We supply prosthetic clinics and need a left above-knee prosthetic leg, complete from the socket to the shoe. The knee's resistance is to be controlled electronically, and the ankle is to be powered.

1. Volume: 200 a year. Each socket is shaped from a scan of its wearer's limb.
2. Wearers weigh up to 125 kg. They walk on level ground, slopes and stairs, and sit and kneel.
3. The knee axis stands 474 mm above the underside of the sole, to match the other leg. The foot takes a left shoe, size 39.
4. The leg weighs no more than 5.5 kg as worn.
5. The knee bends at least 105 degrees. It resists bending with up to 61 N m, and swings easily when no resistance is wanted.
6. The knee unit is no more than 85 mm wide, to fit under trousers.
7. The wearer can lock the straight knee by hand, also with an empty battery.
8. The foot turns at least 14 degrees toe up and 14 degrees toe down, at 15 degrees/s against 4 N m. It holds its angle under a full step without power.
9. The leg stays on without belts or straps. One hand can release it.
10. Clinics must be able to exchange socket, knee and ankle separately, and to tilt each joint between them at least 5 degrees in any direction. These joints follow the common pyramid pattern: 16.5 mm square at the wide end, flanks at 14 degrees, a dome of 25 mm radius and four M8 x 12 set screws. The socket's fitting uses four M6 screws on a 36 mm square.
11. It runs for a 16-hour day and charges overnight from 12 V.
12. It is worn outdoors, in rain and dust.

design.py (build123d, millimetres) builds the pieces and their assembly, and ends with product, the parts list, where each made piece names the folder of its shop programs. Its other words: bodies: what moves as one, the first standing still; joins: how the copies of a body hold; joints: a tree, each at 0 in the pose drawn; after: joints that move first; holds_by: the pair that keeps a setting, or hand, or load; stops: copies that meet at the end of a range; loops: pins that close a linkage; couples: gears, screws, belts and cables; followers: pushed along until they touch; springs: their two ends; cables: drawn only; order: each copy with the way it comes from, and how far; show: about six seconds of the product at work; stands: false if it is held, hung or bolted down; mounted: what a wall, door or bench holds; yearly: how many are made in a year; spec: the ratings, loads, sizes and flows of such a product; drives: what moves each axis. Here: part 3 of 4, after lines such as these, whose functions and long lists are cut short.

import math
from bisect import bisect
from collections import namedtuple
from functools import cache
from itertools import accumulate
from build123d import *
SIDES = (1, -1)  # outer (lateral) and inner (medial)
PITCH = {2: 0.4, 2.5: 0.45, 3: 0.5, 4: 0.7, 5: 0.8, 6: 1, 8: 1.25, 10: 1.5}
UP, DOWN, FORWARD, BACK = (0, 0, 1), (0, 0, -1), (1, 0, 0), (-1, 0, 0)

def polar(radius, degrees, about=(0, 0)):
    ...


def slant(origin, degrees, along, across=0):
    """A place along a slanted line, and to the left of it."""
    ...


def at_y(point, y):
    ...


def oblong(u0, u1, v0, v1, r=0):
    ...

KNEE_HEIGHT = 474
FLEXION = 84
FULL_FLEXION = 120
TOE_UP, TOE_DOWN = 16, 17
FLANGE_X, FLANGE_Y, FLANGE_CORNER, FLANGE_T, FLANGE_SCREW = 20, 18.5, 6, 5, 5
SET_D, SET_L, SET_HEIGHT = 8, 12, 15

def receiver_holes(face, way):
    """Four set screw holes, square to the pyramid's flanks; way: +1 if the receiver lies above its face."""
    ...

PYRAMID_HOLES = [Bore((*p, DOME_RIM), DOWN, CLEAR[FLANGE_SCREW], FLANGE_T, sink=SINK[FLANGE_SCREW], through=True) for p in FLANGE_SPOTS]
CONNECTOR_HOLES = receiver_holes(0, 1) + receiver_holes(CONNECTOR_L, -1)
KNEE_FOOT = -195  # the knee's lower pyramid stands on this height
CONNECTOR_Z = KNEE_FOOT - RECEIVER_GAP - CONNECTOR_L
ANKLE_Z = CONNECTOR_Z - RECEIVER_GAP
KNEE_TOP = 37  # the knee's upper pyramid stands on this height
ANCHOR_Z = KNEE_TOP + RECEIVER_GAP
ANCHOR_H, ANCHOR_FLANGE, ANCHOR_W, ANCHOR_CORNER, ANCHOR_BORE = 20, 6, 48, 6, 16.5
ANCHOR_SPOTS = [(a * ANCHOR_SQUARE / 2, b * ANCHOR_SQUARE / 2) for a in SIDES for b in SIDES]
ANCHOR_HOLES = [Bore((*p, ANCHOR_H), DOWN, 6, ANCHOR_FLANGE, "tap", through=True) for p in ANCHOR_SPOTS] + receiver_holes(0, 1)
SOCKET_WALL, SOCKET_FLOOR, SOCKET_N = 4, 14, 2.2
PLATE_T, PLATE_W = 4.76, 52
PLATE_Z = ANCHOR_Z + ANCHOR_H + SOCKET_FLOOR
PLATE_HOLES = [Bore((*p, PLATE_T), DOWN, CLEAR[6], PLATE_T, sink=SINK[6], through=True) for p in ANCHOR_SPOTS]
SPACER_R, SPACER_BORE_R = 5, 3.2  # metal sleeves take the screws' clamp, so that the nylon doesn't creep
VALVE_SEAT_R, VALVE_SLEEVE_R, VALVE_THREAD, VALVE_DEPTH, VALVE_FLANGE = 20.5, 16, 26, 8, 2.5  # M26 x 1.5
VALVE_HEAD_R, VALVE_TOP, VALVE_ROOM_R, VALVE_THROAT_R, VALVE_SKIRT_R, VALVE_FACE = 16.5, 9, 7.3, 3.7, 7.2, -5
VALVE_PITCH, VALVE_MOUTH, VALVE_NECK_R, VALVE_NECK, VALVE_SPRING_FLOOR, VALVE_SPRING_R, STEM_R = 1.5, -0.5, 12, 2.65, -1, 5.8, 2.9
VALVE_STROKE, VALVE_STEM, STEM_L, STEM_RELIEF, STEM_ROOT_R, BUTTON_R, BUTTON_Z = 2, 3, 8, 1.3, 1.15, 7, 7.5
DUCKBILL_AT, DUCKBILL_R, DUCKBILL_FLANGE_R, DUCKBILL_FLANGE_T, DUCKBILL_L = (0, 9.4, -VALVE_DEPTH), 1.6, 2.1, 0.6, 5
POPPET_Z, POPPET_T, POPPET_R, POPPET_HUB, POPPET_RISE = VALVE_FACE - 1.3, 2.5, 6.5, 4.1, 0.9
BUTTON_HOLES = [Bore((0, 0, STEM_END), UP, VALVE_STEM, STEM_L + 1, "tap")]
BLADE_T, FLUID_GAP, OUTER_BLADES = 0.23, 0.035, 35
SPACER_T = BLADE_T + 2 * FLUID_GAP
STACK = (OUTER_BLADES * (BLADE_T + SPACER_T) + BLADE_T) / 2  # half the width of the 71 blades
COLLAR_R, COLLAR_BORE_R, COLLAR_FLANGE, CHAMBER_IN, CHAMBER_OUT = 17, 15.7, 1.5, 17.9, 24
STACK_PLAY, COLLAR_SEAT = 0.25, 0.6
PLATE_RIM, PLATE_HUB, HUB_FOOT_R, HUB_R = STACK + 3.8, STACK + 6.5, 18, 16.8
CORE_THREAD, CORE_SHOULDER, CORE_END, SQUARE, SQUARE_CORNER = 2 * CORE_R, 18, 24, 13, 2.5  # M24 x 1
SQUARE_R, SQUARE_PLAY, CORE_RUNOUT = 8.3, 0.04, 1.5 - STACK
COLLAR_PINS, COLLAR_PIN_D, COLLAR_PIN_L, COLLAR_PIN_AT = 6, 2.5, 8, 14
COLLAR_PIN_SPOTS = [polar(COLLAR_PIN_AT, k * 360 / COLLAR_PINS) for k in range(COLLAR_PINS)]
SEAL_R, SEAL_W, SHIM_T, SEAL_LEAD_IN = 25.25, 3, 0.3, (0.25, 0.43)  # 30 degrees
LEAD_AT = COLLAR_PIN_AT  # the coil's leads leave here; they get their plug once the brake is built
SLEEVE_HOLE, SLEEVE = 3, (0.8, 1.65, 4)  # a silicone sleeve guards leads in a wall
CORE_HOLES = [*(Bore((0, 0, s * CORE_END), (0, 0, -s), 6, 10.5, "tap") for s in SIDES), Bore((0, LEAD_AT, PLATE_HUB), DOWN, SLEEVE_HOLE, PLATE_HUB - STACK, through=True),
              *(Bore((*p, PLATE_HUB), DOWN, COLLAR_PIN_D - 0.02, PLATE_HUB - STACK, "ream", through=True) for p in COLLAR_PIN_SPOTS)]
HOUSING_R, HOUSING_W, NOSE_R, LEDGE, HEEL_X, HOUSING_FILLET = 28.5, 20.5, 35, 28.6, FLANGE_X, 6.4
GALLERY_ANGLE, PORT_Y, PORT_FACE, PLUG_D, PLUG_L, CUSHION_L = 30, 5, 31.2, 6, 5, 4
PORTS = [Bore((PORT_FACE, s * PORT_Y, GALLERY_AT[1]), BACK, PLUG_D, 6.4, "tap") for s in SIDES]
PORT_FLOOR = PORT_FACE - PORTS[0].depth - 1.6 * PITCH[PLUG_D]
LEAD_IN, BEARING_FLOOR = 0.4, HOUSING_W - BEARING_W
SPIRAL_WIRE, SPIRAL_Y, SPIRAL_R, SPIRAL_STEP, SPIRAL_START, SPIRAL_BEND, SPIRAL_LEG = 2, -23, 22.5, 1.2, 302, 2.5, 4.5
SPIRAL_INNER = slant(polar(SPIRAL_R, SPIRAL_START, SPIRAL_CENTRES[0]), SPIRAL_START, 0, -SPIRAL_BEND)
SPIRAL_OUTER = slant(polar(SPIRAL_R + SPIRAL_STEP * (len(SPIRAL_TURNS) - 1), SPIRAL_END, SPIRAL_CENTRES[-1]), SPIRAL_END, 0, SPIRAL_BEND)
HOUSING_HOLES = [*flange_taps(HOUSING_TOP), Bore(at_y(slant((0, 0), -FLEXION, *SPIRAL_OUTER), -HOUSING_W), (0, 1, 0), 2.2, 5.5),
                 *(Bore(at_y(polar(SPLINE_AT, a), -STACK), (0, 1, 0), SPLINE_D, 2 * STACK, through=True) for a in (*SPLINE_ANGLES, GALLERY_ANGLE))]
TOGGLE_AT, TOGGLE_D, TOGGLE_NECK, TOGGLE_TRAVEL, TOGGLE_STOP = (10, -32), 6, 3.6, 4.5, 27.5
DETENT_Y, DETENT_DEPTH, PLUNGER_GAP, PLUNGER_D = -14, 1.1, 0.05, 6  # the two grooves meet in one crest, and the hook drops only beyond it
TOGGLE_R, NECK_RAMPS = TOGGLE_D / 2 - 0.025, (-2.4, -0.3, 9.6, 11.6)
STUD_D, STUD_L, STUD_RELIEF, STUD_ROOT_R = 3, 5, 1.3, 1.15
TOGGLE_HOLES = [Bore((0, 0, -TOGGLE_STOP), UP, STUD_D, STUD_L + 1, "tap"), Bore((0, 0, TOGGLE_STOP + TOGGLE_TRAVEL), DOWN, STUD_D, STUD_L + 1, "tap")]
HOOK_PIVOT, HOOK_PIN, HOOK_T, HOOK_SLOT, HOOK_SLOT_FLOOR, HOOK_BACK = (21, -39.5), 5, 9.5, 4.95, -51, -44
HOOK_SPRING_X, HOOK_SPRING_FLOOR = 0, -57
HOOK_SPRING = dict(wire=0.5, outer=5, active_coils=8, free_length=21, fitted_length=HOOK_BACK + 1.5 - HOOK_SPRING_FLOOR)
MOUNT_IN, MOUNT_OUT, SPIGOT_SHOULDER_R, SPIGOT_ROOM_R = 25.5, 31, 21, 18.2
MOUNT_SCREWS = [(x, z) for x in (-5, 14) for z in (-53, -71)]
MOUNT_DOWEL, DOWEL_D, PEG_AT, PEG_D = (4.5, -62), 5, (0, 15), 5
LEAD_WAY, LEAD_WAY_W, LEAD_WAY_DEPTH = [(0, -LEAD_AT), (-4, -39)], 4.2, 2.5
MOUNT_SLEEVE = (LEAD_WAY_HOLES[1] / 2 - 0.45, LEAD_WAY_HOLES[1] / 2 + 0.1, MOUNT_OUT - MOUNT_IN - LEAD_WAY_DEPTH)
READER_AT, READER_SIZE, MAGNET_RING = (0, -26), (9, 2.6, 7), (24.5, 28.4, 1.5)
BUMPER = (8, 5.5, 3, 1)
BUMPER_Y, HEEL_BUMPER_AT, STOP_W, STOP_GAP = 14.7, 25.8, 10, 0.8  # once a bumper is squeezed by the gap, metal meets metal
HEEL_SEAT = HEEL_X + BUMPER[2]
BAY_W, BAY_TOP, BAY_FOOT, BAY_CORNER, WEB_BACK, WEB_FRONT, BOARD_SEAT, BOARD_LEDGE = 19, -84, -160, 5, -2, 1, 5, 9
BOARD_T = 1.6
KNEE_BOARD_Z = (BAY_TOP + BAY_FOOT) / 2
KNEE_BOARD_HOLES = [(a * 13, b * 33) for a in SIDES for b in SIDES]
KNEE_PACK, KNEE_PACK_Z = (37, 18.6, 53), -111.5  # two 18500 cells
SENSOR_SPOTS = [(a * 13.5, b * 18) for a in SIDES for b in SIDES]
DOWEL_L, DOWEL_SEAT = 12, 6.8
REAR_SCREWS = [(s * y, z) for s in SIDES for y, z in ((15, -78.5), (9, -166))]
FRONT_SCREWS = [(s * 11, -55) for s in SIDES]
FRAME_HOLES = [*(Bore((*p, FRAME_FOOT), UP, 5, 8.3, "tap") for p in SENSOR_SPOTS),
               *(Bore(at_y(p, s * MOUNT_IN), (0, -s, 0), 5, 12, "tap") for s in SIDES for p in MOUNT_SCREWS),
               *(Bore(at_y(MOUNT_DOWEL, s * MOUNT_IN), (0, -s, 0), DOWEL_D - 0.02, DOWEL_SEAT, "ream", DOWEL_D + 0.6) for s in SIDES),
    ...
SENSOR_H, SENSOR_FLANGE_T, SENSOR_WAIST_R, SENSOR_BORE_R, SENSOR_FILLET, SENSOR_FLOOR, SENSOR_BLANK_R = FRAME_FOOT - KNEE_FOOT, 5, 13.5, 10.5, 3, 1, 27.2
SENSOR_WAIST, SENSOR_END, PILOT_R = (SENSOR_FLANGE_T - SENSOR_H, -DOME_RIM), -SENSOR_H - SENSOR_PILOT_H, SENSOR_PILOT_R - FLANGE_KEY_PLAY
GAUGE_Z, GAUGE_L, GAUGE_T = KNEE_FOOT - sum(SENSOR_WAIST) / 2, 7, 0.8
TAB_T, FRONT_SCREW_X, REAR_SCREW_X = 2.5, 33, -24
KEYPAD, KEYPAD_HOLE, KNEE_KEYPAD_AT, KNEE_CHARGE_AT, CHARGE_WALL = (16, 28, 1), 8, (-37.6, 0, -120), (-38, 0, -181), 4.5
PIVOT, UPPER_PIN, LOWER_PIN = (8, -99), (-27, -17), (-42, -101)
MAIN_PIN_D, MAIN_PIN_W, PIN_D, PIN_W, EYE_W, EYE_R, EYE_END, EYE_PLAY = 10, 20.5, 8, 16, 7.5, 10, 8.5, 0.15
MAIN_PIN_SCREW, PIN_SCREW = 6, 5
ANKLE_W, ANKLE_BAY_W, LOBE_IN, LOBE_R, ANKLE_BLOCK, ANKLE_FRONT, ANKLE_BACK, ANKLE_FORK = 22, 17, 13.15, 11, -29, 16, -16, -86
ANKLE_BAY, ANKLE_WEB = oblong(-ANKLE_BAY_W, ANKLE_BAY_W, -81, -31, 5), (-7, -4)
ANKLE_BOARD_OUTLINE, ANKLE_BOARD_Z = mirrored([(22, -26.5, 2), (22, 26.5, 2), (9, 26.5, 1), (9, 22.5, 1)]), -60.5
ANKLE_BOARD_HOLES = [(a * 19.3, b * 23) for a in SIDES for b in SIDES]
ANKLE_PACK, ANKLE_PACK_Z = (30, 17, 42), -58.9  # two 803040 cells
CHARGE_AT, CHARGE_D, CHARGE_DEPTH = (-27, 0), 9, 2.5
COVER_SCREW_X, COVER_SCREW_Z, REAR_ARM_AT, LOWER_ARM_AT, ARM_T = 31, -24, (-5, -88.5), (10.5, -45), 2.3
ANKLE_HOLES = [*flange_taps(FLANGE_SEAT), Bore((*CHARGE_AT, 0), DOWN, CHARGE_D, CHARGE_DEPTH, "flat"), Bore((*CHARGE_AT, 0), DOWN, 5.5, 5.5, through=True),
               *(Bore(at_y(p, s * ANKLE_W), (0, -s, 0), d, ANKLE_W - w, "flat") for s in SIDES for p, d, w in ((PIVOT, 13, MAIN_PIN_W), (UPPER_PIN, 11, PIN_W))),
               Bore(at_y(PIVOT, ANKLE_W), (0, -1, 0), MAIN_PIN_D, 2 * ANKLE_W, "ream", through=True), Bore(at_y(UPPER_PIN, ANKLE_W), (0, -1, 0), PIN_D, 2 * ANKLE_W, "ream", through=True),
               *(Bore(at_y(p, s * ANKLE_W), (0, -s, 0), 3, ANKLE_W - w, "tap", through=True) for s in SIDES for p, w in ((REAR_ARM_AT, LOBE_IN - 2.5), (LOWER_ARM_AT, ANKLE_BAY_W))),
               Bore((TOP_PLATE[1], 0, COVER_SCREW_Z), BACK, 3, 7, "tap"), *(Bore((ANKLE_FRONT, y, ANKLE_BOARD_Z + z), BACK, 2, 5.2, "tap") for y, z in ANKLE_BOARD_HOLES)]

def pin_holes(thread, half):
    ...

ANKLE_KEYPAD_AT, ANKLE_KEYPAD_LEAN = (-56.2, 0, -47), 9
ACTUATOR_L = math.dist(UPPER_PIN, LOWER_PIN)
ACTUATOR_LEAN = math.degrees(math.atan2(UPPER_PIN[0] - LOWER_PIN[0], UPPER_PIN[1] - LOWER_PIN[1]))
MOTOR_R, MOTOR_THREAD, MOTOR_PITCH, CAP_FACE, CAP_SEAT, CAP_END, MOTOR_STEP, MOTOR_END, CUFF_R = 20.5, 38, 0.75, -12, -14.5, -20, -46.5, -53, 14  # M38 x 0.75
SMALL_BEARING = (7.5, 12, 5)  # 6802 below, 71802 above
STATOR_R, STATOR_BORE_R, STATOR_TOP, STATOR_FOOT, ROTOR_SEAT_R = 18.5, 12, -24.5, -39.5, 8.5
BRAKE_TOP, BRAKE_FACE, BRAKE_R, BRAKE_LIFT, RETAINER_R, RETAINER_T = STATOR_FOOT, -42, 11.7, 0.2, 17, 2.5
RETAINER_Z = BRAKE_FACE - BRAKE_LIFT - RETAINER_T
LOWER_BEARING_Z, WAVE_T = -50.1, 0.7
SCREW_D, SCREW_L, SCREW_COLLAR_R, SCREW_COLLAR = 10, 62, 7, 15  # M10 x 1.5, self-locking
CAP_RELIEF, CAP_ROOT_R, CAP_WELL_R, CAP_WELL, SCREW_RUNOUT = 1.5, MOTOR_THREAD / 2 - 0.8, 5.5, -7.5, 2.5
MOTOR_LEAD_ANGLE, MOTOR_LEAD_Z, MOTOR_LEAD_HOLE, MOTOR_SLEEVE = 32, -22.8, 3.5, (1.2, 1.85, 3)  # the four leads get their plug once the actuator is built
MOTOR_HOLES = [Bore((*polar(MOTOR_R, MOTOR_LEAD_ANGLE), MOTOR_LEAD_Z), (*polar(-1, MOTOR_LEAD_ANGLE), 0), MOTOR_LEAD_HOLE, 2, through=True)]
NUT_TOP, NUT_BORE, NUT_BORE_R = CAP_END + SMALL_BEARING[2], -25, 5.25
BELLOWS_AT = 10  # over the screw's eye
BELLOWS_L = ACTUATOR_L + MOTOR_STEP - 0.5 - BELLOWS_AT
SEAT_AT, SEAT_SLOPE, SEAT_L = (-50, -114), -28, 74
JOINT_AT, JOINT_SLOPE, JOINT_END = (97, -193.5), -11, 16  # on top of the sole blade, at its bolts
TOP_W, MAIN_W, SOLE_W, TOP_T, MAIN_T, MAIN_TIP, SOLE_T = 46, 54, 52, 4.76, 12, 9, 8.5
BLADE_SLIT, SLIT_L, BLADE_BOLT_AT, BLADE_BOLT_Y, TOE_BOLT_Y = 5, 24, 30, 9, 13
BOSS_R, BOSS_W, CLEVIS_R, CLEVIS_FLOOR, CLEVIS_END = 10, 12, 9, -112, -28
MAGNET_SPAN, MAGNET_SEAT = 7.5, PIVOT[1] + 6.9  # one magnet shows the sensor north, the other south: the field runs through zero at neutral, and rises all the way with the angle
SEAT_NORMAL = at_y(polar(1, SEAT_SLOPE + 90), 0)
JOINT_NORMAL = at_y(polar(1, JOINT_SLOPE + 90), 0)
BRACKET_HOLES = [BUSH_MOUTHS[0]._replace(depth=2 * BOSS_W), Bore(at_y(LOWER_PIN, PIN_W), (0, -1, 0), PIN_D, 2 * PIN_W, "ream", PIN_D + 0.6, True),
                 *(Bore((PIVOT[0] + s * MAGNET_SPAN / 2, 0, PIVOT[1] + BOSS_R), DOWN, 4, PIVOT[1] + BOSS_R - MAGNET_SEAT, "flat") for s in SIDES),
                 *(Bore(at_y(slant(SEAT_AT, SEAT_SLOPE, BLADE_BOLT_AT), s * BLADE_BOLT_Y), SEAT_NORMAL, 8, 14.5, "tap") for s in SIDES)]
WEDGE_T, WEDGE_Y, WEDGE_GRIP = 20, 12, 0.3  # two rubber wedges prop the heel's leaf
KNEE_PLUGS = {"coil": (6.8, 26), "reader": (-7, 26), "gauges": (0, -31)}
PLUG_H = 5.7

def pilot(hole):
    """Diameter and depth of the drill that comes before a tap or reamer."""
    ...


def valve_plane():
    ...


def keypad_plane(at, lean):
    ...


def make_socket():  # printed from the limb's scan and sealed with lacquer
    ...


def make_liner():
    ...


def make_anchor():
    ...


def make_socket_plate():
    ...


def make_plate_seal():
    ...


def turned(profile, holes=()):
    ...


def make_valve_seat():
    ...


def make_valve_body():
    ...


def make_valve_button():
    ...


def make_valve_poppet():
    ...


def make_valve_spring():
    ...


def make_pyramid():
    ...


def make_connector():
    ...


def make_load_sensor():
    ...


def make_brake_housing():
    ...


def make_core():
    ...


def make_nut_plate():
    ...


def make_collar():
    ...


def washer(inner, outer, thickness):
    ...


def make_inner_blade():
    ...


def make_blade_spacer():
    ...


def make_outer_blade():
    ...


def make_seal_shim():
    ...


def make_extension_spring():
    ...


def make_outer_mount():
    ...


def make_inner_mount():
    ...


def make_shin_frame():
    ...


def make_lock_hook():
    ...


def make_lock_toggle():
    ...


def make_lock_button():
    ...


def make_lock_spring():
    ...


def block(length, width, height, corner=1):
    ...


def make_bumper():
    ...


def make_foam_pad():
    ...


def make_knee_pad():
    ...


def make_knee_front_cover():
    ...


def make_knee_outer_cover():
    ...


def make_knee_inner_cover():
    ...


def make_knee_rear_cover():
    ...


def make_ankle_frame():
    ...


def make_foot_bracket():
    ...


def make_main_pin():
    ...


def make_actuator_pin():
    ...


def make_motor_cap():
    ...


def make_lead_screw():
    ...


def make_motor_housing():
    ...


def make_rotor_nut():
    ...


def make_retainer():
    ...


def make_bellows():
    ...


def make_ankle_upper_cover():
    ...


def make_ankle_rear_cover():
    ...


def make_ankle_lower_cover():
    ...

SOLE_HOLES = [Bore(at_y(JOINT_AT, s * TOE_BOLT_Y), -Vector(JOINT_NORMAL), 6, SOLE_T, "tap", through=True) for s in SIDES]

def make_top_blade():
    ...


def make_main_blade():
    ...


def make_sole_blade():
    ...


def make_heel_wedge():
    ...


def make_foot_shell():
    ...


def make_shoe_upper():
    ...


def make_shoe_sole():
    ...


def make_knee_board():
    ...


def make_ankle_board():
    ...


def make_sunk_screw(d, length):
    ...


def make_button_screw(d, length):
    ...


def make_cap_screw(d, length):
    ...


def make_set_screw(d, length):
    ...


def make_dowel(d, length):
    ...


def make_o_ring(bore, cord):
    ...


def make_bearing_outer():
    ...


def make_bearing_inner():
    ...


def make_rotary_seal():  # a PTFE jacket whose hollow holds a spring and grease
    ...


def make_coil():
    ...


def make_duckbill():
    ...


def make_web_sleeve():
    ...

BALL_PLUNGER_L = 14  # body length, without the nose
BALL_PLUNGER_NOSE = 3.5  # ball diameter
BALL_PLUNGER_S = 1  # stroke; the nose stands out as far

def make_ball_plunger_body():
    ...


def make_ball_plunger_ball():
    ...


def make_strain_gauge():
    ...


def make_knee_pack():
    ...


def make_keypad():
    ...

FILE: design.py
def make_charge_port():
    return turned([(0, -CHARGE_DEPTH), (CHARGE_D / 2, -CHARGE_DEPTH), (CHARGE_D / 2, 0), (CHARGE_D / 2 + 1, 0), (CHARGE_D / 2 + 1, 2), (CHARGE_D / 2, 3), (2.5, 3), (2.5, 2.2), (0, 2.2)])


def make_stator():
    inner, outer = STATOR_BORE_R + 0.6, RETAINER_R - 0.5  # the end windings
    return turned([(STATOR_BORE_R, STATOR_FOOT), (inner, STATOR_FOOT), (inner, STATOR_FOOT - 2.4, 1), (outer, STATOR_FOOT - 2.4, 1), (outer, STATOR_FOOT), (STATOR_R - 0.02, STATOR_FOOT), (STATOR_R - 0.02, STATOR_TOP),
                   (outer, STATOR_TOP), (outer, STATOR_TOP + 3, 1.4), (inner, STATOR_TOP + 3, 1.4), (inner, STATOR_TOP), (STATOR_BORE_R, STATOR_TOP)])


def make_magnet_rotor():
    return turned(oblong(ROTOR_SEAT_R, STATOR_BORE_R - 0.3, BRAKE_TOP, STATOR_TOP + 1))


def make_flanged_bush():
    return turned([(5, -8), (5.8, -8), (6, -7.4), (6, 0, 0.9), (9, 0), (9, 1), (5, 1, 1.5)])


def place(at, way=UP):
    return Location(Plane(at, z_dir=way))


def seated(holes, lift=0):
    """Places for the screws of these holes, their heads lifted off the mouths."""
    return [place(Vector(h.at) - Vector(h.way) * lift, -Vector(h.way)) for h in holes]


def set_screw_places(holes):
    return seated(holes, SET_L - 15)


KNEE = Location((0, 0, KNEE_HEIGHT))
THIGH = KNEE * Rot(0, -FLEXION, 0)
ON_Y = Rot(-90, 0, 0)  # turns a piece's z to the leg's y
FLIP = Rot(180, 0, 0)
BRAKE = KNEE * ON_Y
BRAKE_SIDES = [ON_Y, ON_Y * FLIP]
VALVE = THIGH * Location(valve_plane())
TOGGLE = KNEE * Pos(at_y(TOGGLE_AT, 0)) * ON_Y
SENSOR = KNEE * Pos(0, 0, KNEE_FOOT) * FLIP
ANKLE = KNEE * Pos(0, 0, ANKLE_Z)
ACTUATOR = ANKLE * Pos(at_y(UPPER_PIN, 0)) * Rot(0, ACTUATOR_LEAN, 0)
SCREW = ACTUATOR * Pos(0, 0, -ACTUATOR_L)
KNEE_PCB = KNEE * Location(Plane((BOARD_SEAT, 0, KNEE_BOARD_Z), (0, 1, 0), FORWARD))
ANKLE_PCB = ANKLE * Location(Plane((ANKLE_FRONT, 0, ANKLE_BOARD_Z), (0, 1, 0), FORWARD))
BLADE_PITCH = BLADE_T + SPACER_T
BALL_X = TOGGLE_AT[0] + TOGGLE_R - DETENT_DEPTH + BALL_PLUNGER_NOSE / 2 * math.hypot(1, 2 * DETENT_DEPTH / TOGGLE_TRAVEL)

if __name__ == "__main__":
    pyramid, set_screw, bumper, keypad, foam_pad, charge_port = make_pyramid(), make_set_screw(SET_D, SET_L), make_bumper(), make_keypad(), make_foam_pad(), make_charge_port()
    inner_blade, outer_blade, spacer, shim, seal = make_inner_blade(), make_outer_blade(), make_blade_spacer(), make_seal_shim(), make_rotary_seal()
    bearing_outer, bearing_inner, small_outer, small_inner = make_bearing_outer(), make_bearing_inner(), washer(9.15, *SMALL_BEARING[1:]), washer(SMALL_BEARING[0], 8.95, SMALL_BEARING[2])
    sunk_6, sunk_5, sunk_3, short_3 = make_sunk_screw(6, 16), make_sunk_screw(5, 16), make_sunk_screw(3, 12), make_sunk_screw(3, 6)
    button_5, button_6, toe_bolt, heel_bolt = make_button_screw(5, 8), make_button_screw(6, 10), make_button_screw(6, 20), make_button_screw(8, 30)
    cap_3, cap_25, cap_2, washer_6, washer_8 = make_cap_screw(3, 12), make_cap_screw(2.5, 6), make_cap_screw(2, 6), washer(3.2, 6, 1.6), washer(4.2, 8, 1.6)
    dowel, lock_button, gauge, actuator_pin, flanged_bush, bush = make_dowel(DOWEL_D, DOWEL_L), make_lock_button(), make_strain_gauge(), make_actuator_pin(), make_flanged_bush(), washer(4, 5, 12)
    wedge, collar_pin, magnet, socket_spacer = make_heel_wedge(), make_dowel(COLLAR_PIN_D, COLLAR_PIN_L), turned(oblong(0, 1.98, 0, 2)), washer(SPACER_BORE_R, SPACER_R, SOCKET_FLOOR)
    socket_screw, flange_screw, cap_5 = make_sunk_screw(6, 25), make_sunk_screw(FLANGE_SCREW, 12), make_cap_screw(5, 12)
    fill_plug, cushion = make_set_screw(PLUG_D, PLUG_L), turned(oblong(0, pilot(PORTS[0])[0] / 2, 0, CUSHION_L))
    pyramid_places = [THIGH * Pos(0, 0, KNEE_TOP), ANKLE]
    outward = [(s, (0, s, 0)) for s in SIDES]
    heel_seats = [place(at_y(slant(SEAT_AT, SEAT_SLOPE, BLADE_BOLT_AT, -TOP_T - MAIN_T), s * BLADE_BOLT_Y), -Vector(SEAT_NORMAL)) for s in SIDES]
    toe_seats = [place(at_y(slant(JOINT_AT, JOINT_SLOPE, 0, TOP_T + MAIN_TIP), s * TOE_BOLT_Y), JOINT_NORMAL) for s in SIDES]
    assembly = Compound(children=[
        THIGH * make_socket(),  # Socket-1
        THIGH * make_liner(),  # Liner-1
        THIGH * Pos(0, 0, ANCHOR_Z) * make_anchor(),  # Anchor-1
        THIGH * Pos(0, 0, PLATE_Z) * make_socket_plate(),  # Socket plate-1
        *[THIGH * Pos(0, 0, PLATE_Z) * p * socket_screw for p in seated(PLATE_HOLES)],  # Socket screw
        *[THIGH * Pos(*p, ANCHOR_Z + ANCHOR_H) * socket_spacer for p in ANCHOR_SPOTS],  # Socket spacer
        THIGH * Pos(0, 0, PLATE_Z + PLATE_T) * make_plate_seal(),  # Plate seal-1
        *[THIGH * Pos(0, 0, ANCHOR_Z) * p * set_screw for p in set_screw_places(receiver_holes(0, 1))],  # Set screw
        VALVE * make_valve_seat(),  # Valve seat-1
        VALVE * make_valve_body(),  # Valve body-1
        VALVE * Pos(0, 0, 0.9) * make_o_ring(23.8, 1.5),  # Valve O ring-1
        VALVE * Pos(DUCKBILL_AT) * make_duckbill(),  # Duckbill-1
        VALVE * make_valve_button(),  # Valve button-1
        VALVE * Pos(0, 0, VALVE_SPRING_FLOOR) * make_valve_spring(),  # Valve spring-1
        VALVE * Pos(0, 0, POPPET_Z) * make_valve_poppet(),  # Valve poppet-1
        VALVE * Pos(0, 0, (POPPET_Z + VALVE_FACE) / 2) * make_o_ring(8, 1.5),  # Poppet O ring-1
        *[at * pyramid for at in pyramid_places],  # Pyramid
        *[at * p * flange_screw for at in pyramid_places for p in seated(PYRAMID_HOLES)],  # Pyramid screw
        THIGH * make_brake_housing(),  # Brake housing-1
        *[THIGH * ON_Y * Pos(0, 0, STACK - (k + 1) * BLADE_PITCH + FLUID_GAP) * outer_blade for k in range(OUTER_BLADES)],  # Outer blade
        *[THIGH * side * Pos(0, 0, STACK) * shim for side in BRAKE_SIDES],  # Seal shim
        *[THIGH * side * Pos(0, 0, STACK + SHIM_T) * seal for side in BRAKE_SIDES],  # Rotary seal
        *[THIGH * side * Pos(0, 0, BEARING_FLOOR) * bearing_outer for side in BRAKE_SIDES],  # Knee bearing outer
        *[KNEE * side * Pos(0, 0, BEARING_FLOOR) * bearing_inner for side in BRAKE_SIDES],  # Knee bearing inner
        THIGH * ON_Y * Pos(0, 0, HOUSING_W) * washer(*MAGNET_RING),  # Encoder ring-1
        KNEE * Pos(at_y(READER_AT, MOUNT_IN)) * ON_Y * FLIP * block(READER_SIZE[0], READER_SIZE[2], READER_SIZE[1]),  # Encoder reader-1
        BRAKE * make_core(),  # Core-1
        BRAKE * Pos(0, 0, STACK - COLLAR_FLANGE) * FLIP * make_coil(),  # Coil-1
        BRAKE * Pos(0, LEAD_AT, PLATE_HUB - SLEEVE[2]) * washer(*SLEEVE),  # Lead sleeve-1
        BRAKE * make_collar(),  # Collar-1
        *[BRAKE * Pos(*p, PLATE_HUB - COLLAR_PIN_L) * collar_pin for p in COLLAR_PIN_SPOTS],  # Collar pin
        *[BRAKE * Pos(0, 0, STACK - BLADE_T - k * BLADE_PITCH) * inner_blade for k in range(OUTER_BLADES + 1)],  # Inner blade
        *[BRAKE * Pos(0, 0, STACK - (k + 1) * BLADE_PITCH) * spacer for k in range(OUTER_BLADES)],  # Blade spacer
        BRAKE * FLIP * make_nut_plate(),  # Nut plate-1
        *[THIGH * place((PORT_FLOOR, *h.at[1:]), FORWARD) * cushion for h in PORTS],  # Fluid cushion
        *[THIGH * place((PORT_FLOOR + CUSHION_L + PLUG_L, *h.at[1:]), FORWARD) * fill_plug for h in PORTS],  # Fill plug
        KNEE * make_extension_spring(),  # Extension spring-1
        KNEE * make_outer_mount(),  # Outer mount-1
        KNEE * make_inner_mount(),  # Inner mount-1
        *[KNEE * place((0, s * MOUNT_OUT, 0), way) * sunk_6 for s, way in outward],  # Core screw
        *[KNEE * place(at_y(p, s * MOUNT_OUT), way) * sunk_5 for s, way in outward for p in MOUNT_SCREWS],  # Mount screw
        *[KNEE * place(at_y(MOUNT_DOWEL, s * (MOUNT_IN - DOWEL_SEAT)), way) * dowel for s, way in outward],  # Mount dowel
        KNEE * place(at_y(LEAD_WAY[1], MOUNT_IN), (0, 1, 0)) * washer(*MOUNT_SLEEVE),  # Mount sleeve-1
        KNEE * make_shin_frame(),  # Shin frame-1
        *[KNEE * Pos(NOSE_R - BUMPER[1] / 2, s * BUMPER_Y, -BUMPER[2]) * Rot(0, 0, 90) * bumper for s in SIDES],  # Bumper
        *[KNEE * Rot(0, -FULL_FLEXION, 0) * Location(Plane((-HEEL_SEAT, s * BUMPER_Y, HEEL_BUMPER_AT), (0, 1, 0), FORWARD)) * bumper for s in SIDES],  # Bumper
        KNEE * make_lock_hook(),  # Lock hook-1
        KNEE * Pos(at_y(HOOK_PIVOT, -18)) * ON_Y * make_dowel(HOOK_PIN, 36),  # Hook pin-1
        KNEE * Pos(HOOK_SPRING_X, 0, HOOK_SPRING_FLOOR) * make_lock_spring(),  # Lock spring-1
        TOGGLE * make_lock_toggle(),  # Lock toggle-1
        *[TOGGLE * p * lock_button for p in seated(TOGGLE_HOLES)],  # Lock button
        KNEE * place((TOGGLE_AT[0] + TOGGLE_R + PLUNGER_GAP, DETENT_Y, TOGGLE_AT[1]), BACK) * make_ball_plunger_body(),  # Plunger body-1
        KNEE * place((BALL_X + BALL_PLUNGER_S - BALL_PLUNGER_NOSE / 2, DETENT_Y, TOGGLE_AT[1]), BACK) * make_ball_plunger_ball(),  # Plunger ball-1
        SENSOR * make_load_sensor(),  # Load sensor-1
        *[KNEE * Pos(0, 0, GAUGE_Z) * Rot(0, 0, a - 20) * gauge for a in (0, 180)],  # Strain gauge
        *[SENSOR * Pos(*p, SENSOR_WAIST[0]) * cap_5 for p in SENSOR_SPOTS],  # Sensor screw
        KNEE_PCB * make_knee_board(),  # Knee board-1
        *[KNEE_PCB * Pos(*p, BOARD_T) * cap_25 for p in KNEE_BOARD_HOLES],  # Knee board screw
        KNEE * Pos(WEB_BACK - KNEE_PACK[1] / 2, 0, KNEE_PACK_Z) * Rot(0, 0, 90) * make_knee_pack(),  # Knee battery-1
        KNEE * Location(Plane((WEB_BACK - KNEE_PACK[1], 0, KNEE_PACK_Z), (0, 1, 0), BACK)) * foam_pad,  # Foam pad-1
        KNEE * make_knee_front_cover(),  # Knee front cover-1
        *[KNEE * place((FRONT_SCREW_X, *p), FORWARD) * sunk_3 for p in FRONT_SCREWS],  # Front cover screw
        KNEE * make_knee_pad(),  # Knee pad-1
        KNEE * make_knee_outer_cover(),  # Knee outer cover-1
        KNEE * make_knee_inner_cover(),  # Knee inner cover-1
        KNEE * make_knee_rear_cover(),  # Knee rear cover-1
        *[KNEE * place((REAR_SCREW_X, *p), BACK) * cap_3 for p in REAR_SCREWS],  # Rear cover screw
        KNEE * Location(keypad_plane(KNEE_KEYPAD_AT, 0)) * keypad,  # Keypad-1
        KNEE * place(KNEE_CHARGE_AT, BACK) * charge_port,  # Charging port-1
        KNEE * Pos(0, 0, CONNECTOR_Z) * make_connector(),  # Connector-1
        *[KNEE * Pos(0, 0, CONNECTOR_Z) * p * set_screw for p in set_screw_places(CONNECTOR_HOLES)],  # Set screw
        ANKLE * make_ankle_frame(),  # Ankle frame-1
        ANKLE * Pos(*CHARGE_AT, 0) * charge_port,  # Charging port-2
        ANKLE * make_web_sleeve(),  # Web sleeve-1
        ANKLE * Pos(ANKLE_WEB[1] + ANKLE_PACK[1] / 2, 0, ANKLE_PACK_Z - ANKLE_PACK[2] / 2) * Rot(0, 0, 90) * block(*ANKLE_PACK, 3),  # Ankle battery-1
        ANKLE * Location(Plane((ANKLE_FRONT, 0, ANKLE_PACK_Z), (0, 1, 0), BACK)) * foam_pad,  # Foam pad-2
        ANKLE_PCB * make_ankle_board(),  # Ankle board-1
        *[ANKLE_PCB * Pos(*p, BOARD_T) * cap_2 for p in ANKLE_BOARD_HOLES],  # Ankle board screw
        ANKLE * Pos(PIVOT[0], 0, ANKLE_FORK) * FLIP * block(10, 8, 2),  # Hall sensor-1
        *[ANKLE * Pos(PIVOT[0] + s * MAGNET_SPAN / 2, 0, MAGNET_SEAT) * magnet for s in SIDES],  # Sensor magnet
        ANKLE * make_ankle_rear_cover(),  # Ankle rear cover-1
        ANKLE * Location(keypad_plane(ANKLE_KEYPAD_AT, ANKLE_KEYPAD_LEAN)) * keypad,  # Keypad-2
        ANKLE * make_ankle_lower_cover(),  # Ankle lower cover-1
        *[ANKLE * place(at_y(p, s * (ANKLE_W + ARM_T)), way) * short_3 for p in (REAR_ARM_AT, LOWER_ARM_AT) for s, way in outward],  # Arm screw
        ANKLE * make_ankle_upper_cover(),  # Ankle upper cover-1

        ANKLE * place((COVER_SCREW_X, 0, COVER_SCREW_Z), FORWARD) * sunk_3,  # Upper cover screw-1
        ANKLE * Pos(at_y(PIVOT, 0)) * ON_Y * make_main_pin(),  # Main pin-1
        *[ANKLE * place(at_y(PIVOT, s * MAIN_PIN_W), way) * washer_6 for s, way in outward],  # Main pin washer
        *[ANKLE * place(at_y(PIVOT, s * (MAIN_PIN_W + 1.6)), way) * button_6 for s, way in outward],  # Main pin screw
        *[ANKLE * Pos(at_y(p, 0)) * ON_Y * actuator_pin for p in (UPPER_PIN, LOWER_PIN)],  # Actuator pin
        *[ANKLE * place(at_y(p, s * PIN_W), way) * button_5 for p in (UPPER_PIN, LOWER_PIN) for s, way in outward],  # Actuator pin screw
        ACTUATOR * make_motor_cap(),  # Motor cap-1
        ACTUATOR * make_motor_housing(),  # Motor housing-1
        ACTUATOR * seated(MOTOR_HOLES, -MOTOR_HOLES[0].depth)[0] * washer(*MOTOR_SLEEVE),  # Motor sleeve-1
        ACTUATOR * make_stator(),  # Motor stator-1
        ACTUATOR * make_magnet_rotor(),  # Motor rotor-1
        ACTUATOR * make_rotor_nut(),  # Rotor nut-1
        ACTUATOR * Pos(0, 0, RETAINER_Z) * make_retainer(),  # Retainer-1
        ACTUATOR * Pos(0, 0, CAP_END) * washer(9.9, *SMALL_BEARING[1:]),  # Thrust bearing outer-1
        ACTUATOR * Pos(0, 0, CAP_END) * washer(SMALL_BEARING[0], 9.7, SMALL_BEARING[2]),  # Thrust bearing inner-1
        ACTUATOR * Pos(0, 0, LOWER_BEARING_Z) * small_outer,  # Rotor bearing outer-1
        ACTUATOR * Pos(0, 0, LOWER_BEARING_Z) * small_inner,  # Rotor bearing inner-1
        ACTUATOR * Pos(0, 0, LOWER_BEARING_Z - WAVE_T) * washer(9.8, 11.8, WAVE_T),  # Wave washer-1
        SCREW * Pos(0, 0, BELLOWS_AT) * make_bellows(),  # Bellows-1
        SCREW * make_lead_screw(),  # Lead screw-1
        *[eye * Pos(0, -6, 0) * ON_Y * bush for eye in (ACTUATOR, SCREW)],  # Eye bush
        ANKLE * make_foot_bracket(),  # Foot bracket-1
        *[ANKLE * place(at_y(PIVOT, s * BOSS_W), way) * flanged_bush for s, way in outward],  # Pivot bush
        ANKLE * make_top_blade(),  # Top blade-1
        ANKLE * make_main_blade(),  # Main blade-1
        ANKLE * make_sole_blade(),  # Sole blade-1
        *[ANKLE * Pos(0, s * WEDGE_Y + WEDGE_T / 2, 0) * ON_Y * FLIP * wedge for s in SIDES],  # Heel wedge
        *[ANKLE * p * washer_8 for p in heel_seats],  # Heel washer
        *[ANKLE * p * Pos(0, 0, 1.6) * heel_bolt for p in heel_seats],  # Heel bolt
        *[ANKLE * p * toe_bolt for p in toe_seats],  # Toe bolt
        ANKLE * make_foot_shell(),  # Foot shell-1
        ANKLE * make_shoe_upper(),  # Shoe upper-1
        ANKLE * make_shoe_sole(),  # Shoe sole-1
    ])


# ======== The product

def made(name, material, finish, **more):
    return {name: {"folder": name.lower().replace(" ", "_"), "material": material, "finish": finish, **more}}


def unit(name, material, finish, grams, **more):
    return {"bought": name, "material": material, "finish": finish, "grams": grams, **more}


def thread(male, d, pitch, start, end):
    return {"male": male, "d": d, "pitch": pitch, "from": list(start), "to": list(end)}


def on_z(male, d, pitch, start, end):
    return thread(male, d, pitch, (0, 0, start), (0, 0, end))


def tapped(holes):
    return [thread(False, h.d, PITCH[h.d], h.at, Vector(h.at) + Vector(h.way) * h.depth) for h in holes if h.kind == "tap"]


def copies(name, *numbers):
    """copies("Pin", 3) names Pin-1 to Pin-3, and copies("Pin", 2, 3) Pin-2 and Pin-3."""
    return [f"{name}-{k}" for k in range(numbers[0] if len(numbers) > 1 else 1, numbers[-1] + 1)]


def spot(frame, *point):
    return [round(v, 3) for v in (frame * Pos(*point)).position]


def aim(frame, *way):
    return [round(b - a, 5) for a, b in zip(frame.position, (frame * Pos(*way)).position)]


def put(names, way=None, travel=30, **more):
    return {"put": [names] if isinstance(names, str) else names, **({"from": list(way), "travel": travel} if way else {}), **more}


def both_sides(name, travel, first=1, each=1):
    """Copies that go in from the outer side, then those from the inner side."""
    return [put(copies(name, first + k * each, first + (k + 1) * each - 1), (0, s, 0), travel) for k, s in enumerate(SIDES)]


def set_screws(frame, holes, first):
    return [put(f"Set screw-{first + k}", aim(frame, *-Vector(h.way)), 15) for k, h in enumerate(holes)]


def cable(d, finish, *stops):
    """A cable through (body, place) stops, heading at each from the one before to the one after."""
    ways = [(Vector(stops[min(k + 1, len(stops) - 1)][1]) - Vector(stops[max(k - 1, 0)][1])).normalized() for k in range(len(stops))]
    return {"d": d, "finish": finish, "through": [[body, at, [round(v, 3) for v in way]] for (body, at), way in zip(stops, ways)]}


def run(frame, *points, body="shin"):
    return [(body, spot(frame, *p)) for p in points]


def plug(board, at):
    return run(board, (*at, BOARD_T + PLUG_H + 1.6), (*at, BOARD_T))


def rear_plug(board, at):
    return run(board, (*at, -PLUG_H - 1.6), (*at, 0))


OUT, IN = (0, 1, 0), (0, -1, 0)
POLES = (("red rubber", 1), ("black rubber", -1))
THIGH_UP, VALVE_OUT, ACTUATOR_UP = aim(THIGH, *UP), aim(VALVE, *UP), aim(ACTUATOR, *UP)
THIGH_DOWN, VALVE_IN, ACTUATOR_DOWN = aim(THIGH, *DOWN), aim(VALVE, *DOWN), aim(ACTUATOR, *DOWN)
SOCKET_WAY = [aim(THIGH, 0, 0, 30), aim(THIGH, 35, 0, 250)]
UNDER_SEAT = tuple(-Vector(SEAT_NORMAL))
HARD_7075, TEMPERED, STAINLESS, MAGNETIC = "aluminium 7075-T6", "stainless steel 420", "stainless steel 303", "steel DC01"  # the blades are of annealed low-carbon precision strip
COVER, DARK_METAL = "#202124 plastic", "#2a2b2e anodised aluminium"
MOTOR = "frameless two-phase stepper motor 37 x 15, bore 17, 3.6 degrees, 7.4 V, 1.2 ohm, 0.6 mH, 1.8 A peak, 0.175 N m holding, 0.14 N m at 510 rpm"
KNEE_BEARING = "full-complement thin section ball bearing 40 x 52 x 7, sealed, radial, 7 kN static"
THRUST_BEARING = "angular contact ball bearing 71802, 15 x 24 x 5, 25 degrees, 3 kN static thrust"
ENCODER = "magnetic encoder ring 57 and reader, absolute 14 bit, 3.3 V"
PLUNGER = "ball plunger M6 x 14, slot, steel, heavy spring, 19 to 28 N"
SHOE = "slip-on shoe, left, size 39, knit upper on a foam sole"

product = {
    "name": "Above-knee prosthetic leg with magnetorheological knee and motorised ankle",
    "yearly": 200,
    "pieces": {
        **made("Socket", "PA12", "#26272a plastic"),
        **made("Anchor", HARD_7075, "aluminium", threads=tapped(ANCHOR_HOLES)),
        **made("Socket plate", "aluminium 6061-T6", "aluminium"),
        **made("Plate seal", "rubber EPDM", "black rubber"),
        **made("Valve seat", "ABS", "white plastic", threads=[on_z(False, VALVE_THREAD, VALVE_PITCH, -VALVE_DEPTH, VALVE_MOUTH)]),
        **made("Valve body", "acetal (POM)", "white plastic", threads=[on_z(True, VALVE_THREAD, VALVE_PITCH, -VALVE_DEPTH, VALVE_FLANGE - VALVE_NECK)]),
        **made("Valve button", "acetal (POM)", "#cfcbc4 plastic", threads=tapped(BUTTON_HOLES)),
        **made("Valve poppet", "acetal (POM)", "white plastic", threads=[on_z(True, VALVE_STEM, PITCH[VALVE_STEM], POPPET_RISE + STEM_RELIEF, POPPET_RISE + STEM_L)]),
        **made("Valve spring", "stainless steel 304", "stainless steel"),
        **made("Pyramid", TEMPERED, "stainless steel"),
        **made("Brake housing", HARD_7075, "#55565a anodised aluminium", threads=tapped(HOUSING_HOLES + PORTS)),
        **made("Core", "mild steel S235", "chrome", threads=[on_z(True, CORE_THREAD, 1, -CORE_SHOULDER, CORE_RUNOUT), *tapped(CORE_HOLES)]),
        **made("Nut plate", "mild steel S235", "chrome", threads=[on_z(False, CORE_THREAD, 1, STACK + COLLAR_SEAT, PLATE_HUB)]),
        **made("Collar", HARD_7075, "aluminium"),
        **made("Inner blade", MAGNETIC, "steel"),
        **made("Outer blade", MAGNETIC, "steel"),
        **made("Blade spacer", "stainless steel 304", "stainless steel"),
        **made("Seal shim", "stainless steel 304", "stainless steel"),
        **made("Extension spring", "stainless spring steel 301", "stainless steel", flexible=True),
        **made("Outer mount", HARD_7075, DARK_METAL),
        **made("Inner mount", HARD_7075, DARK_METAL),
        **made("Shin frame", HARD_7075, DARK_METAL, threads=tapped(FRAME_HOLES)),
        **made("Bumper", "rubber NBR", "black rubber"),
        **made("Lock hook", TEMPERED, "stainless steel"),
        **made("Lock spring", "stainless steel 304", "stainless steel"),
        **made("Lock toggle", STAINLESS, "stainless steel", threads=tapped(TOGGLE_HOLES)),
        **made("Lock button", "aluminium 6061-T6", "#101012 anodised aluminium", threads=[on_z(True, STUD_D, PITCH[STUD_D], -STUD_L, -STUD_RELIEF)]),
        **made("Load sensor", TEMPERED, "stainless steel"),
        **made("Knee board", "FR4", "green"),
        **made("Foam pad", "foam", "dark grey foam"),
        **made("Knee front cover", "PA12", COVER),
        **made("Knee outer cover", "PA12", COVER),
        **made("Knee inner cover", "PA12", COVER),
        **made("Knee rear cover", "PA12", COVER),
        **made("Knee pad", "rubber EPDM", "#252629 rubber"),
        **made("Connector", HARD_7075, "polished aluminium", threads=tapped(CONNECTOR_HOLES)),
        **made("Ankle frame", HARD_7075, "aluminium", threads=tapped(ANKLE_HOLES)),
        **made("Ankle board", "FR4", "green"),
        **made("Ankle rear cover", "PA12", COVER),
        **made("Ankle lower cover", "PA12", COVER),
        **made("Ankle upper cover", "PA12", COVER),
        **made("Main pin", TEMPERED, "stainless steel", threads=tapped(pin_holes(MAIN_PIN_SCREW, MAIN_PIN_W))),
        **made("Actuator pin", TEMPERED, "stainless steel", threads=tapped(pin_holes(PIN_SCREW, PIN_W))),
        **made("Motor cap", HARD_7075, DARK_METAL, threads=[on_z(True, MOTOR_THREAD, MOTOR_PITCH, CAP_END, CAP_SEAT - CAP_RELIEF)]),
        **made("Motor housing", HARD_7075, DARK_METAL, threads=[on_z(False, MOTOR_THREAD, MOTOR_PITCH, CAP_END - CAP_RELIEF, CAP_SEAT)]),
        **made("Rotor nut", "phosphor bronze", "bronze", threads=[on_z(False, SCREW_D, PITCH[SCREW_D], LOWER_BEARING_Z, NUT_BORE)]),
        **made("Retainer", STAINLESS, "stainless steel"),
        **made("Lead screw", STAINLESS, "stainless steel", threads=[on_z(True, SCREW_D, PITCH[SCREW_D], SCREW_COLLAR + SCREW_RUNOUT, SCREW_L)]),
        **made("Bellows", "rubber EPDM", "black rubber"),
        **made("Foot bracket", HARD_7075, "#18181a anodised aluminium", threads=tapped(BRACKET_HOLES)),
        **made("Top blade", HARD_7075, "black paint"),
        **made("Main blade", HARD_7075, "black paint"),
        **made("Sole blade", HARD_7075, "black paint", threads=tapped(SOLE_HOLES)),
        **made("Heel wedge", "rubber NBR", "black rubber"),
        **made("Foot shell", "silicone", "#d9a078 rubber"),
        "Liner": unit("transfemoral silicone liner with seal ring, size 38", "silicone", "#b9bcc0 rubber", 300),
        "Shoe upper": unit(SHOE, "fabric", "#202126 fabric", 60),
        "Shoe sole": unit(SHOE, "foam", "#efebe4 foam", 140),
        "Coil": unit("potted coil of flat wire, 300 turns, 3.1 ohm, 2 A peak", "copper", "copper", 36),
        "Rotary seal": unit("spring-energised PTFE rotary lip seal 48 x 50.5 x 3", "PTFE", "#d8d2c0 plastic", 1.5, flexible=True),
        "Lead sleeve": unit("silicone cable sleeve 1.6 x 3.3 x 4", "silicone", "black rubber", 0.03),
        "Motor sleeve": unit("silicone cable sleeve 2.4 x 3.7 x 3", "silicone", "black rubber", 0.02),
        "Mount sleeve": unit("silicone cable sleeve 7.6 x 8.7 x 3", "silicone", "black rubber", 0.05),
        "Duckbill": unit("silicone duckbill check valve 3.2 x 5, opens at 1 kPa", "silicone", "white rubber", 0.03),
        "Fluid cushion": unit("closed-cell FKM sponge cord 5 x 4", "foam", "black foam", 0.03),
        "Socket spacer": unit("aluminium spacer 6.4 x 10 x 14", "aluminium", "aluminium", 1.8),
        "Web sleeve": unit("silicone cable sleeve 16 x 17 x 3, pressed oblong", "silicone", "black rubber", 0.1),
        "Poppet O ring": unit("silicone O-ring 8 x 1.5, 50 Shore A", "silicone", "white rubber", 0.06),
        "Hook pin": unit("hardened dowel pin ISO 8734, 5 x 36, stainless", "hardened stainless steel", "ground steel", 5.5),
        "Thrust bearing outer": unit(THRUST_BEARING, "bearing steel", "ground steel", 3.5),
        "Thrust bearing inner": unit(THRUST_BEARING, "bearing steel", "ground steel", 3.5),
        "Knee bearing outer": unit(KNEE_BEARING, "bearing steel", "ground steel", 15.1),
        "Knee bearing inner": unit(KNEE_BEARING, "bearing steel", "ground steel", 19),
        "Encoder ring": unit(ENCODER, "bonded ferrite", "black plastic", 4),
        "Encoder reader": unit(ENCODER, "epoxy", "black plastic", 0.5),
        "Plunger body": unit(PLUNGER, "mild steel", "blackened steel", 2.3, threads=[on_z(True, PLUNGER_D, PITCH[PLUNGER_D], -BALL_PLUNGER_L, 0)]),
        "Plunger ball": unit(PLUNGER, "hardened steel", "hardened steel", 0.18),
        "Strain gauge": unit("foil strain gauge half bridge, 1000 ohm, with solder pads", "polyimide", "#c8862c plastic", 0.1),
        "Knee battery": unit("sealed lithium-ion battery pack, IP67, two 18500 cells, 7.4 V 2 Ah, with protection board and thermistor", "lithium-ion cells", "blue plastic", 72),
        "Ankle battery": unit("sealed lithium-ion battery pack, IP67, two 803040 cells, 7.4 V 1 Ah, with protection board and thermistor", "lithium-ion cells", "blue plastic", 42),
        "Keypad": unit("self-adhesive membrane keypad, one key and three lamps, 3.3 V, IP67", "PET", "dark grey plastic", 1),
        "Charging port": unit("magnetic charging connector, two poles, 12 V 1 A, IP67", "brass, nickel-plated", "nickel", 2),
        "Hall sensor": unit("potted linear Hall sensor, 3.3 V", "epoxy", "black plastic", 0.4),
        "Motor stator": unit(MOTOR, "laminated silicon steel and copper", "copper", 78),
        "Motor rotor": unit(MOTOR, "steel ring with neodymium magnets", "nickel", 24),
        "Wave washer": unit("wave spring washer for bearing 6802, 23.6 x 19.6 x 0.3, 200 N", "spring steel", "blackened steel", 0.3),
        "Eye bush": unit("wrapped composite bush 8 x 10 x 12", "mild steel strip with sintered bronze and PTFE lining", "tin-plated steel", 2.54),
        "Pivot bush": unit("flanged composite bush 10 x 12 x 9, flange 18", "mild steel strip with sintered bronze and PTFE lining", "tin-plated steel", 3.39),
        **{name: {"bought": size} for name, size in {
            "Rotor bearing outer": "BEARING 6802", "Rotor bearing inner": "BEARING 6802", "Sensor magnet": "MAGNET 4x2", "Valve O ring": "ORING 24x1.5",
            "Mount dowel": "ISO2338 5x12", "Collar pin": "ISO2338 2.5x8", "Main pin washer": "ISO7089 M6", "Heel washer": "ISO7089 M8"}.items()},
        **{name: {"bought": size, "finish": "blackened steel"} for name, size in {"Set screw": "ISO4026 M8x12", "Actuator pin screw": "ISO7380 M5x8"}.items()},
        **{name: {"bought": size, "finish": "zinc steel"} for name, size in {"Pyramid screw": "ISO10642 M5x12", "Sensor screw": "ISO4762 M5x12"}.items()},  # class 10.9
        **{name: {"bought": size, "finish": "stainless steel"} for name, size in {
            "Socket screw": "ISO10642 M6x25", "Core screw": "ISO10642 M6x16", "Mount screw": "ISO10642 M5x16", "Front cover screw": "ISO10642 M3x12", "Upper cover screw": "ISO10642 M3x12",
            "Arm screw": "ISO10642 M3x6", "Fill plug": "ISO4026 M6x5", "Rear cover screw": "ISO4762 M3x12", "Knee board screw": "ISO4762 M2.5x6", "Ankle board screw": "ISO4762 M2x6",
            "Main pin screw": "ISO7380 M6x10", "Heel bolt": "ISO7380 M8x30", "Toe bolt": "ISO7380 M6x20"}.items()},
    },
    "bodies": {
        "thigh": ["Socket-1"],
        "valve button": ["Valve button-1", "Valve poppet-1", "Poppet O ring-1"],
        "shin": [*(f"{name}-1" for name in (
            "Shin frame", "Core", "Coil", "Lead sleeve", "Collar", "Nut plate", "Outer mount", "Mount sleeve", "Inner mount", "Encoder reader", "Extension spring", "Hook pin", "Lock spring", "Plunger body", "Load sensor",
            "Knee board", "Knee battery", "Knee front cover", "Knee pad", "Knee outer cover", "Knee inner cover", "Knee rear cover", "Connector", "Ankle frame",
            "Ankle battery", "Ankle board", "Hall sensor", "Ankle rear cover", "Ankle lower cover", "Ankle upper cover", "Upper cover screw", "Main pin", "Actuator pin")),
            *copies("Inner blade", OUTER_BLADES + 1), *copies("Blade spacer", OUTER_BLADES), *copies("Knee bearing inner", 2), *copies("Core screw", 2), *copies("Mount screw", 8), *copies("Mount dowel", 2),
            *copies("Collar pin", COLLAR_PINS), *copies("Sensor screw", 4), "Pyramid-2", *copies("Pyramid screw", 5, 8), "Web sleeve-1", *copies("Bumper", 4), *copies("Strain gauge", 2),
            *copies("Knee board screw", 4), *copies("Foam pad", 2), *copies("Front cover screw", 2), *copies("Rear cover screw", 4),
            *copies("Keypad", 2), *copies("Charging port", 2), *copies("Set screw", 5, 12), *copies("Ankle board screw", 4), *copies("Arm screw", 4), *copies("Main pin washer", 2), *copies("Main pin screw", 2), *copies("Actuator pin screw", 2)],
        "toggle": ["Lock toggle-1", *copies("Lock button", 2)],
        "hook": ["Lock hook-1"],
        "detent ball": ["Plunger ball-1"],
        "foot": ["Foot bracket-1", *copies("Sensor magnet", 2), "Actuator pin-2", *copies("Actuator pin screw", 3, 4), *copies("Pivot bush", 2), "Top blade-1", "Main blade-1", "Sole blade-1", *copies("Heel washer", 2),
                 *copies("Heel wedge", 2), *copies("Heel bolt", 2), *copies("Toe bolt", 2), "Foot shell-1", "Shoe upper-1", "Shoe sole-1"],
        "actuator": ["Motor housing-1", "Motor cap-1", "Motor stator-1", "Motor sleeve-1", "Retainer-1", "Wave washer-1", "Eye bush-1", "Thrust bearing outer-1", "Rotor bearing outer-1"],
        "rotor": ["Rotor nut-1", "Motor rotor-1", "Thrust bearing inner-1", "Rotor bearing inner-1"],
        "screw": ["Lead screw-1", "Eye bush-2", "Bellows-1"],
    },
    # Every thread between metals, but for the lead screw's, is set with thread locker; it seals those of the fill plugs and the nut plate.
    # Bearings' bores and wrapped bushes are drawn at their seats' size; their grip lies in the size they are sold with
    "joins": [
        ["Liner-1", "Socket-1", "press"],  # its seal ring presses on the wall, but suction holds it
        *([name, "Core-1", "press"] for name in copies("Collar pin", COLLAR_PINS)), ["Duckbill-1", "Valve body-1", "press"], *([name, "Socket-1", "glue"] for name in copies("Socket spacer", 4)),
        ["Collar-1", "Core-1", "glue"], ["Collar-1", "Nut plate-1", "glue"],  # sealant at both ends keeps the fluid from the coil
        ["Valve seat-1", "Socket-1", "glue"], ["Socket plate-1", "Socket-1", "glue"], ["Plate seal-1", "Socket plate-1", "glue"], ["Poppet O ring-1", "Valve poppet-1", "press"], ["Encoder ring-1", "Brake housing-1", "glue"],
        *([name, "Brake housing-1", "press"] for name in copies("Knee bearing outer", 2) + copies("Rotary seal", 2)),
        ["Knee bearing inner-1", "Outer mount-1", "press"], ["Knee bearing inner-2", "Inner mount-1", "press"], ["Coil-1", "Core-1", "glue"], ["Lead sleeve-1", "Core-1", "press"], ["Encoder reader-1", "Outer mount-1", "glue"],
        ["Mount sleeve-1", "Outer mount-1", "press"], ["Web sleeve-1", "Ankle frame-1", "press"],
        *([name, "Shin frame-1", "press"] for name in [*copies("Mount dowel", 2), "Hook pin-1"]), *([name, "Shin frame-1", "glue"] for name in copies("Bumper", 4)),
        *([name, "Load sensor-1", "glue"] for name in copies("Strain gauge", 2)), ["Foam pad-1", "Knee battery-1", "glue"], ["Foam pad-2", "Ankle battery-1", "glue"],
        ["Knee pad-1", "Knee front cover-1", "glue"], ["Keypad-1", "Knee rear cover-1", "glue"], ["Keypad-2", "Ankle rear cover-1", "glue"],
        ["Charging port-1", "Knee rear cover-1", "glue"], ["Charging port-2", "Ankle frame-1", "glue"], ["Hall sensor-1", "Ankle frame-1", "glue"], *([name, "Foot bracket-1", "glue"] for name in copies("Sensor magnet", 2)),
        ["Motor sleeve-1", "Motor housing-1", "press"], ["Motor stator-1", "Motor housing-1", "glue"], ["Motor rotor-1", "Rotor nut-1", "glue"], ["Retainer-1", "Motor housing-1", "press"],
        ["Bellows-1", "Lead screw-1", "glue"],  # its upper cuff is glued to the motor housing too, which a join between two bodies can't say
        ["Thrust bearing outer-1", "Motor cap-1", "press"], ["Thrust bearing inner-1", "Rotor nut-1", "press"], ["Rotor bearing inner-1", "Rotor nut-1", "press"],
        ["Eye bush-1", "Motor cap-1", "press"], ["Eye bush-2", "Lead screw-1", "press"], *([name, "Foot bracket-1", "press"] for name in copies("Pivot bush", 2)),
        *([name, "Main blade-1", "glue"] for name in copies("Heel wedge", 2)),
        ["Foot shell-1", "Sole blade-1", "press"], ["Shoe upper-1", "Foot shell-1", "press"],  # both are stretched on, and pull off by hand
    ],
    "joints": [
        {"name": "knee", "type": "hinge", "on": "thigh", "moves": "shin", "at": spot(KNEE, 0, 0, 0), "axis": OUT, "range": [-FLEXION, FULL_FLEXION - FLEXION], "holds_by": "load"},  # the wearer swings it and the fluid brakes it
        {"name": "ankle", "type": "hinge", "on": "shin", "moves": "foot", "at": spot(ANKLE, *at_y(PIVOT, 0)), "axis": OUT, "range": [-TOE_UP, TOE_DOWN]},
        {"name": "actuator swing", "type": "hinge", "on": "shin", "moves": "actuator", "at": spot(ACTUATOR, 0, 0, 0), "axis": OUT},
        {"name": "stroke", "type": "slide", "on": "actuator", "moves": "screw", "at": spot(SCREW, 0, 0, 0), "axis": ACTUATOR_UP},
        {"name": "rotor", "type": "hinge", "on": "actuator", "moves": "rotor", "at": spot(ACTUATOR, 0, 0, STATOR_FOOT), "axis": ACTUATOR_UP},
        {"name": "lock", "type": "slide", "on": "shin", "moves": "toggle", "at": spot(TOGGLE, 0, 0, 0), "axis": IN, "range": [0, TOGGLE_TRAVEL], "after": {"knee": -FLEXION}, "holds_by": ["Plunger ball-1", "Lock toggle-1"]},
        {"name": "hook", "type": "hinge", "on": "shin", "moves": "hook", "at": spot(KNEE, *at_y(HOOK_PIVOT, 0)), "axis": OUT, "range": [0, 7]},
        {"name": "detent", "type": "slide", "on": "shin", "moves": "detent ball", "at": spot(KNEE, BALL_X, DETENT_Y, TOGGLE_AT[1]), "axis": FORWARD, "range": [0, BALL_PLUNGER_S]},
        {"name": "valve", "type": "slide", "on": "thigh", "moves": "valve button", "at": spot(VALVE, 0, 0, 0), "axis": VALVE_IN, "range": [0, VALVE_STROKE]},
    ],
    "stops": [
        {"joint": "knee", "at": -FLEXION, "between": ["Brake housing-1", "Bumper-1"]}, {"joint": "knee", "at": FULL_FLEXION - FLEXION, "between": ["Brake housing-1", "Bumper-3"]},
        {"joint": "lock", "at": 0, "between": ["Lock button-1", "Inner mount-1"]}, {"joint": "lock", "at": TOGGLE_TRAVEL, "between": ["Lock button-2", "Outer mount-1"]},
        {"joint": "valve", "at": 0, "between": ["Poppet O ring-1", "Valve body-1"]}, {"joint": "valve", "at": VALVE_STROKE, "between": ["Valve button-1", "Valve body-1"]},
    ],
    "loops": [{"between": ["screw", "foot"], "at": spot(SCREW, 0, 0, 0), "axis": OUT}],
    "couples": [{"follows": "rotor", "drive": "stroke", "ratio": -360 / PITCH[SCREW_D], "between": ["Rotor nut-1", "Lead screw-1"]}],
    "followers": [{"joint": "hook", "between": ["Lock hook-1", "Lock toggle-1"], "toward": 1}, {"joint": "detent", "between": ["Plunger ball-1", "Lock toggle-1"], "toward": -1}],
    "springs": [
        {"copy": "Extension spring-1", "from": ["shin", spot(KNEE, *at_y(SPIRAL_INNER, SPIRAL_Y - SPIRAL_BEND - SPIRAL_LEG))], "to": ["thigh", spot(KNEE, *at_y(SPIRAL_OUTER, SPIRAL_Y + SPIRAL_BEND + SPIRAL_LEG))]},
        {"copy": "Lock spring-1", "from": ["shin", spot(KNEE, HOOK_SPRING_X, 0, HOOK_SPRING_FLOOR)], "to": ["hook", spot(KNEE, HOOK_SPRING_X, 0, HOOK_SPRING_FLOOR + HOOK_SPRING["fitted_length"])]},
        {"copy": "Bellows-1", "from": ["screw", spot(SCREW, 0, 0, BELLOWS_AT)], "to": ["actuator", spot(SCREW, 0, 0, BELLOWS_AT + BELLOWS_L)]},  # a boot that stretches
        {"copy": "Valve spring-1", "from": ["thigh", spot(VALVE, 0, 0, VALVE_SPRING_FLOOR)], "to": ["valve button", spot(VALVE, 0, 0, BUTTON_Z)]},
    ],
    # The knee has no drive: its coil only brakes, with 61 N m at 2 A. After each stance the bridge reverses the current briefly, which wipes the steel's remanence.
    # The ankle's stepper gives 0.14 N m at 510 rpm; less 0.008 in the bearings, through a screw of 1.5 lead on a lever of 49, 205 to 1 at 21 % efficiency, that is 5.7 N m.
    # It lifts the toe by 4 degrees in 0.27 s.
    # The brake is no unit: the screw locks itself; toe load seats the rotor on the retainer, heel load on the thrust bearing
    "drives": [{"joint": "ankle", "by": ["Motor stator-1", "Motor rotor-1"], "rated": 4, "peak": 5.5, "speed": 15, "brake": True}],
    # Knee rails: pack 7.4 V, fused at 3 A, for the coil; 3.3 V, 60 mA, from the board's regulator for the rest. No stop button: the key sends the board to sleep.
    #   coil, 2 A at most: H bridge and shunt;  angle reader: analogue input;  front and rear gauge: an amplifier each, whose sum is the weight and whose difference the moment;
    #   pack with thermistor;  keypad: key input and lamp outputs;  charging port, 12 V: switching charger, 8.4 V 0.5 A, which the thermistor stops.
    # Ankle rails: pack 7.4 V, fused at 3 A, for the motor; 3.3 V, 40 mA, for the rest.
    #   stepper, 1.8 A peak a phase: two chopping H bridges;  Hall sensor: analogue input;  pack;  keypad;  charging port, 12 V: the same charger.
    # The cables follow in that order.
    "cables": [
        cable(1.2, "red rubber", *run(KNEE, (0, STACK - COLLAR_FLANGE, -LEAD_AT), (0, 20, -LEAD_AT), (0, 26, -14.2), (-0.6, 29.7, -18.5), (-3.3, 29.7, -34.5), (-4, 26.8, -38.8), (0, 22.6, -38.5), (23, 22.3, -38.5),
                                      (28.6, 19.5, -44), (28.6, 18, -60), (24, 12, -82)), *plug(KNEE_PCB, KNEE_PLUGS["coil"])),
        cable(1.2, "black rubber", *run(KNEE, (READER_SIZE[0] / 2, 24.2, READER_AT[1]), (12, 23.8, -26), (23, 22.5, -29), (29.4, 16, -37), (29.6, 5, -45), (29, 0, -60), (24, -5, -82)), *plug(KNEE_PCB, KNEE_PLUGS["reader"])),
        cable(1, "white rubber", *run(KNEE, (SENSOR_WAIST_R + GAUGE_T, 0, GAUGE_Z), (18, 0, GAUGE_Z + 1.5), (20.5, 0, -177), (20.5, 0, -161)), *plug(KNEE_PCB, KNEE_PLUGS["gauges"])),
        cable(1, "white rubber", *run(KNEE, (-SENSOR_WAIST_R - GAUGE_T, 2, GAUGE_Z), *((*polar(SENSOR_WAIST_R + 2, a), GAUGE_Z) for a in (150, 110, 70, 35)), (19, 3, GAUGE_Z + 2.5), (20.5, 1.5, -177), (20.5, 1.5, -161)),
              *plug(KNEE_PCB * Pos(1.5, 0, 0), KNEE_PLUGS["gauges"])),
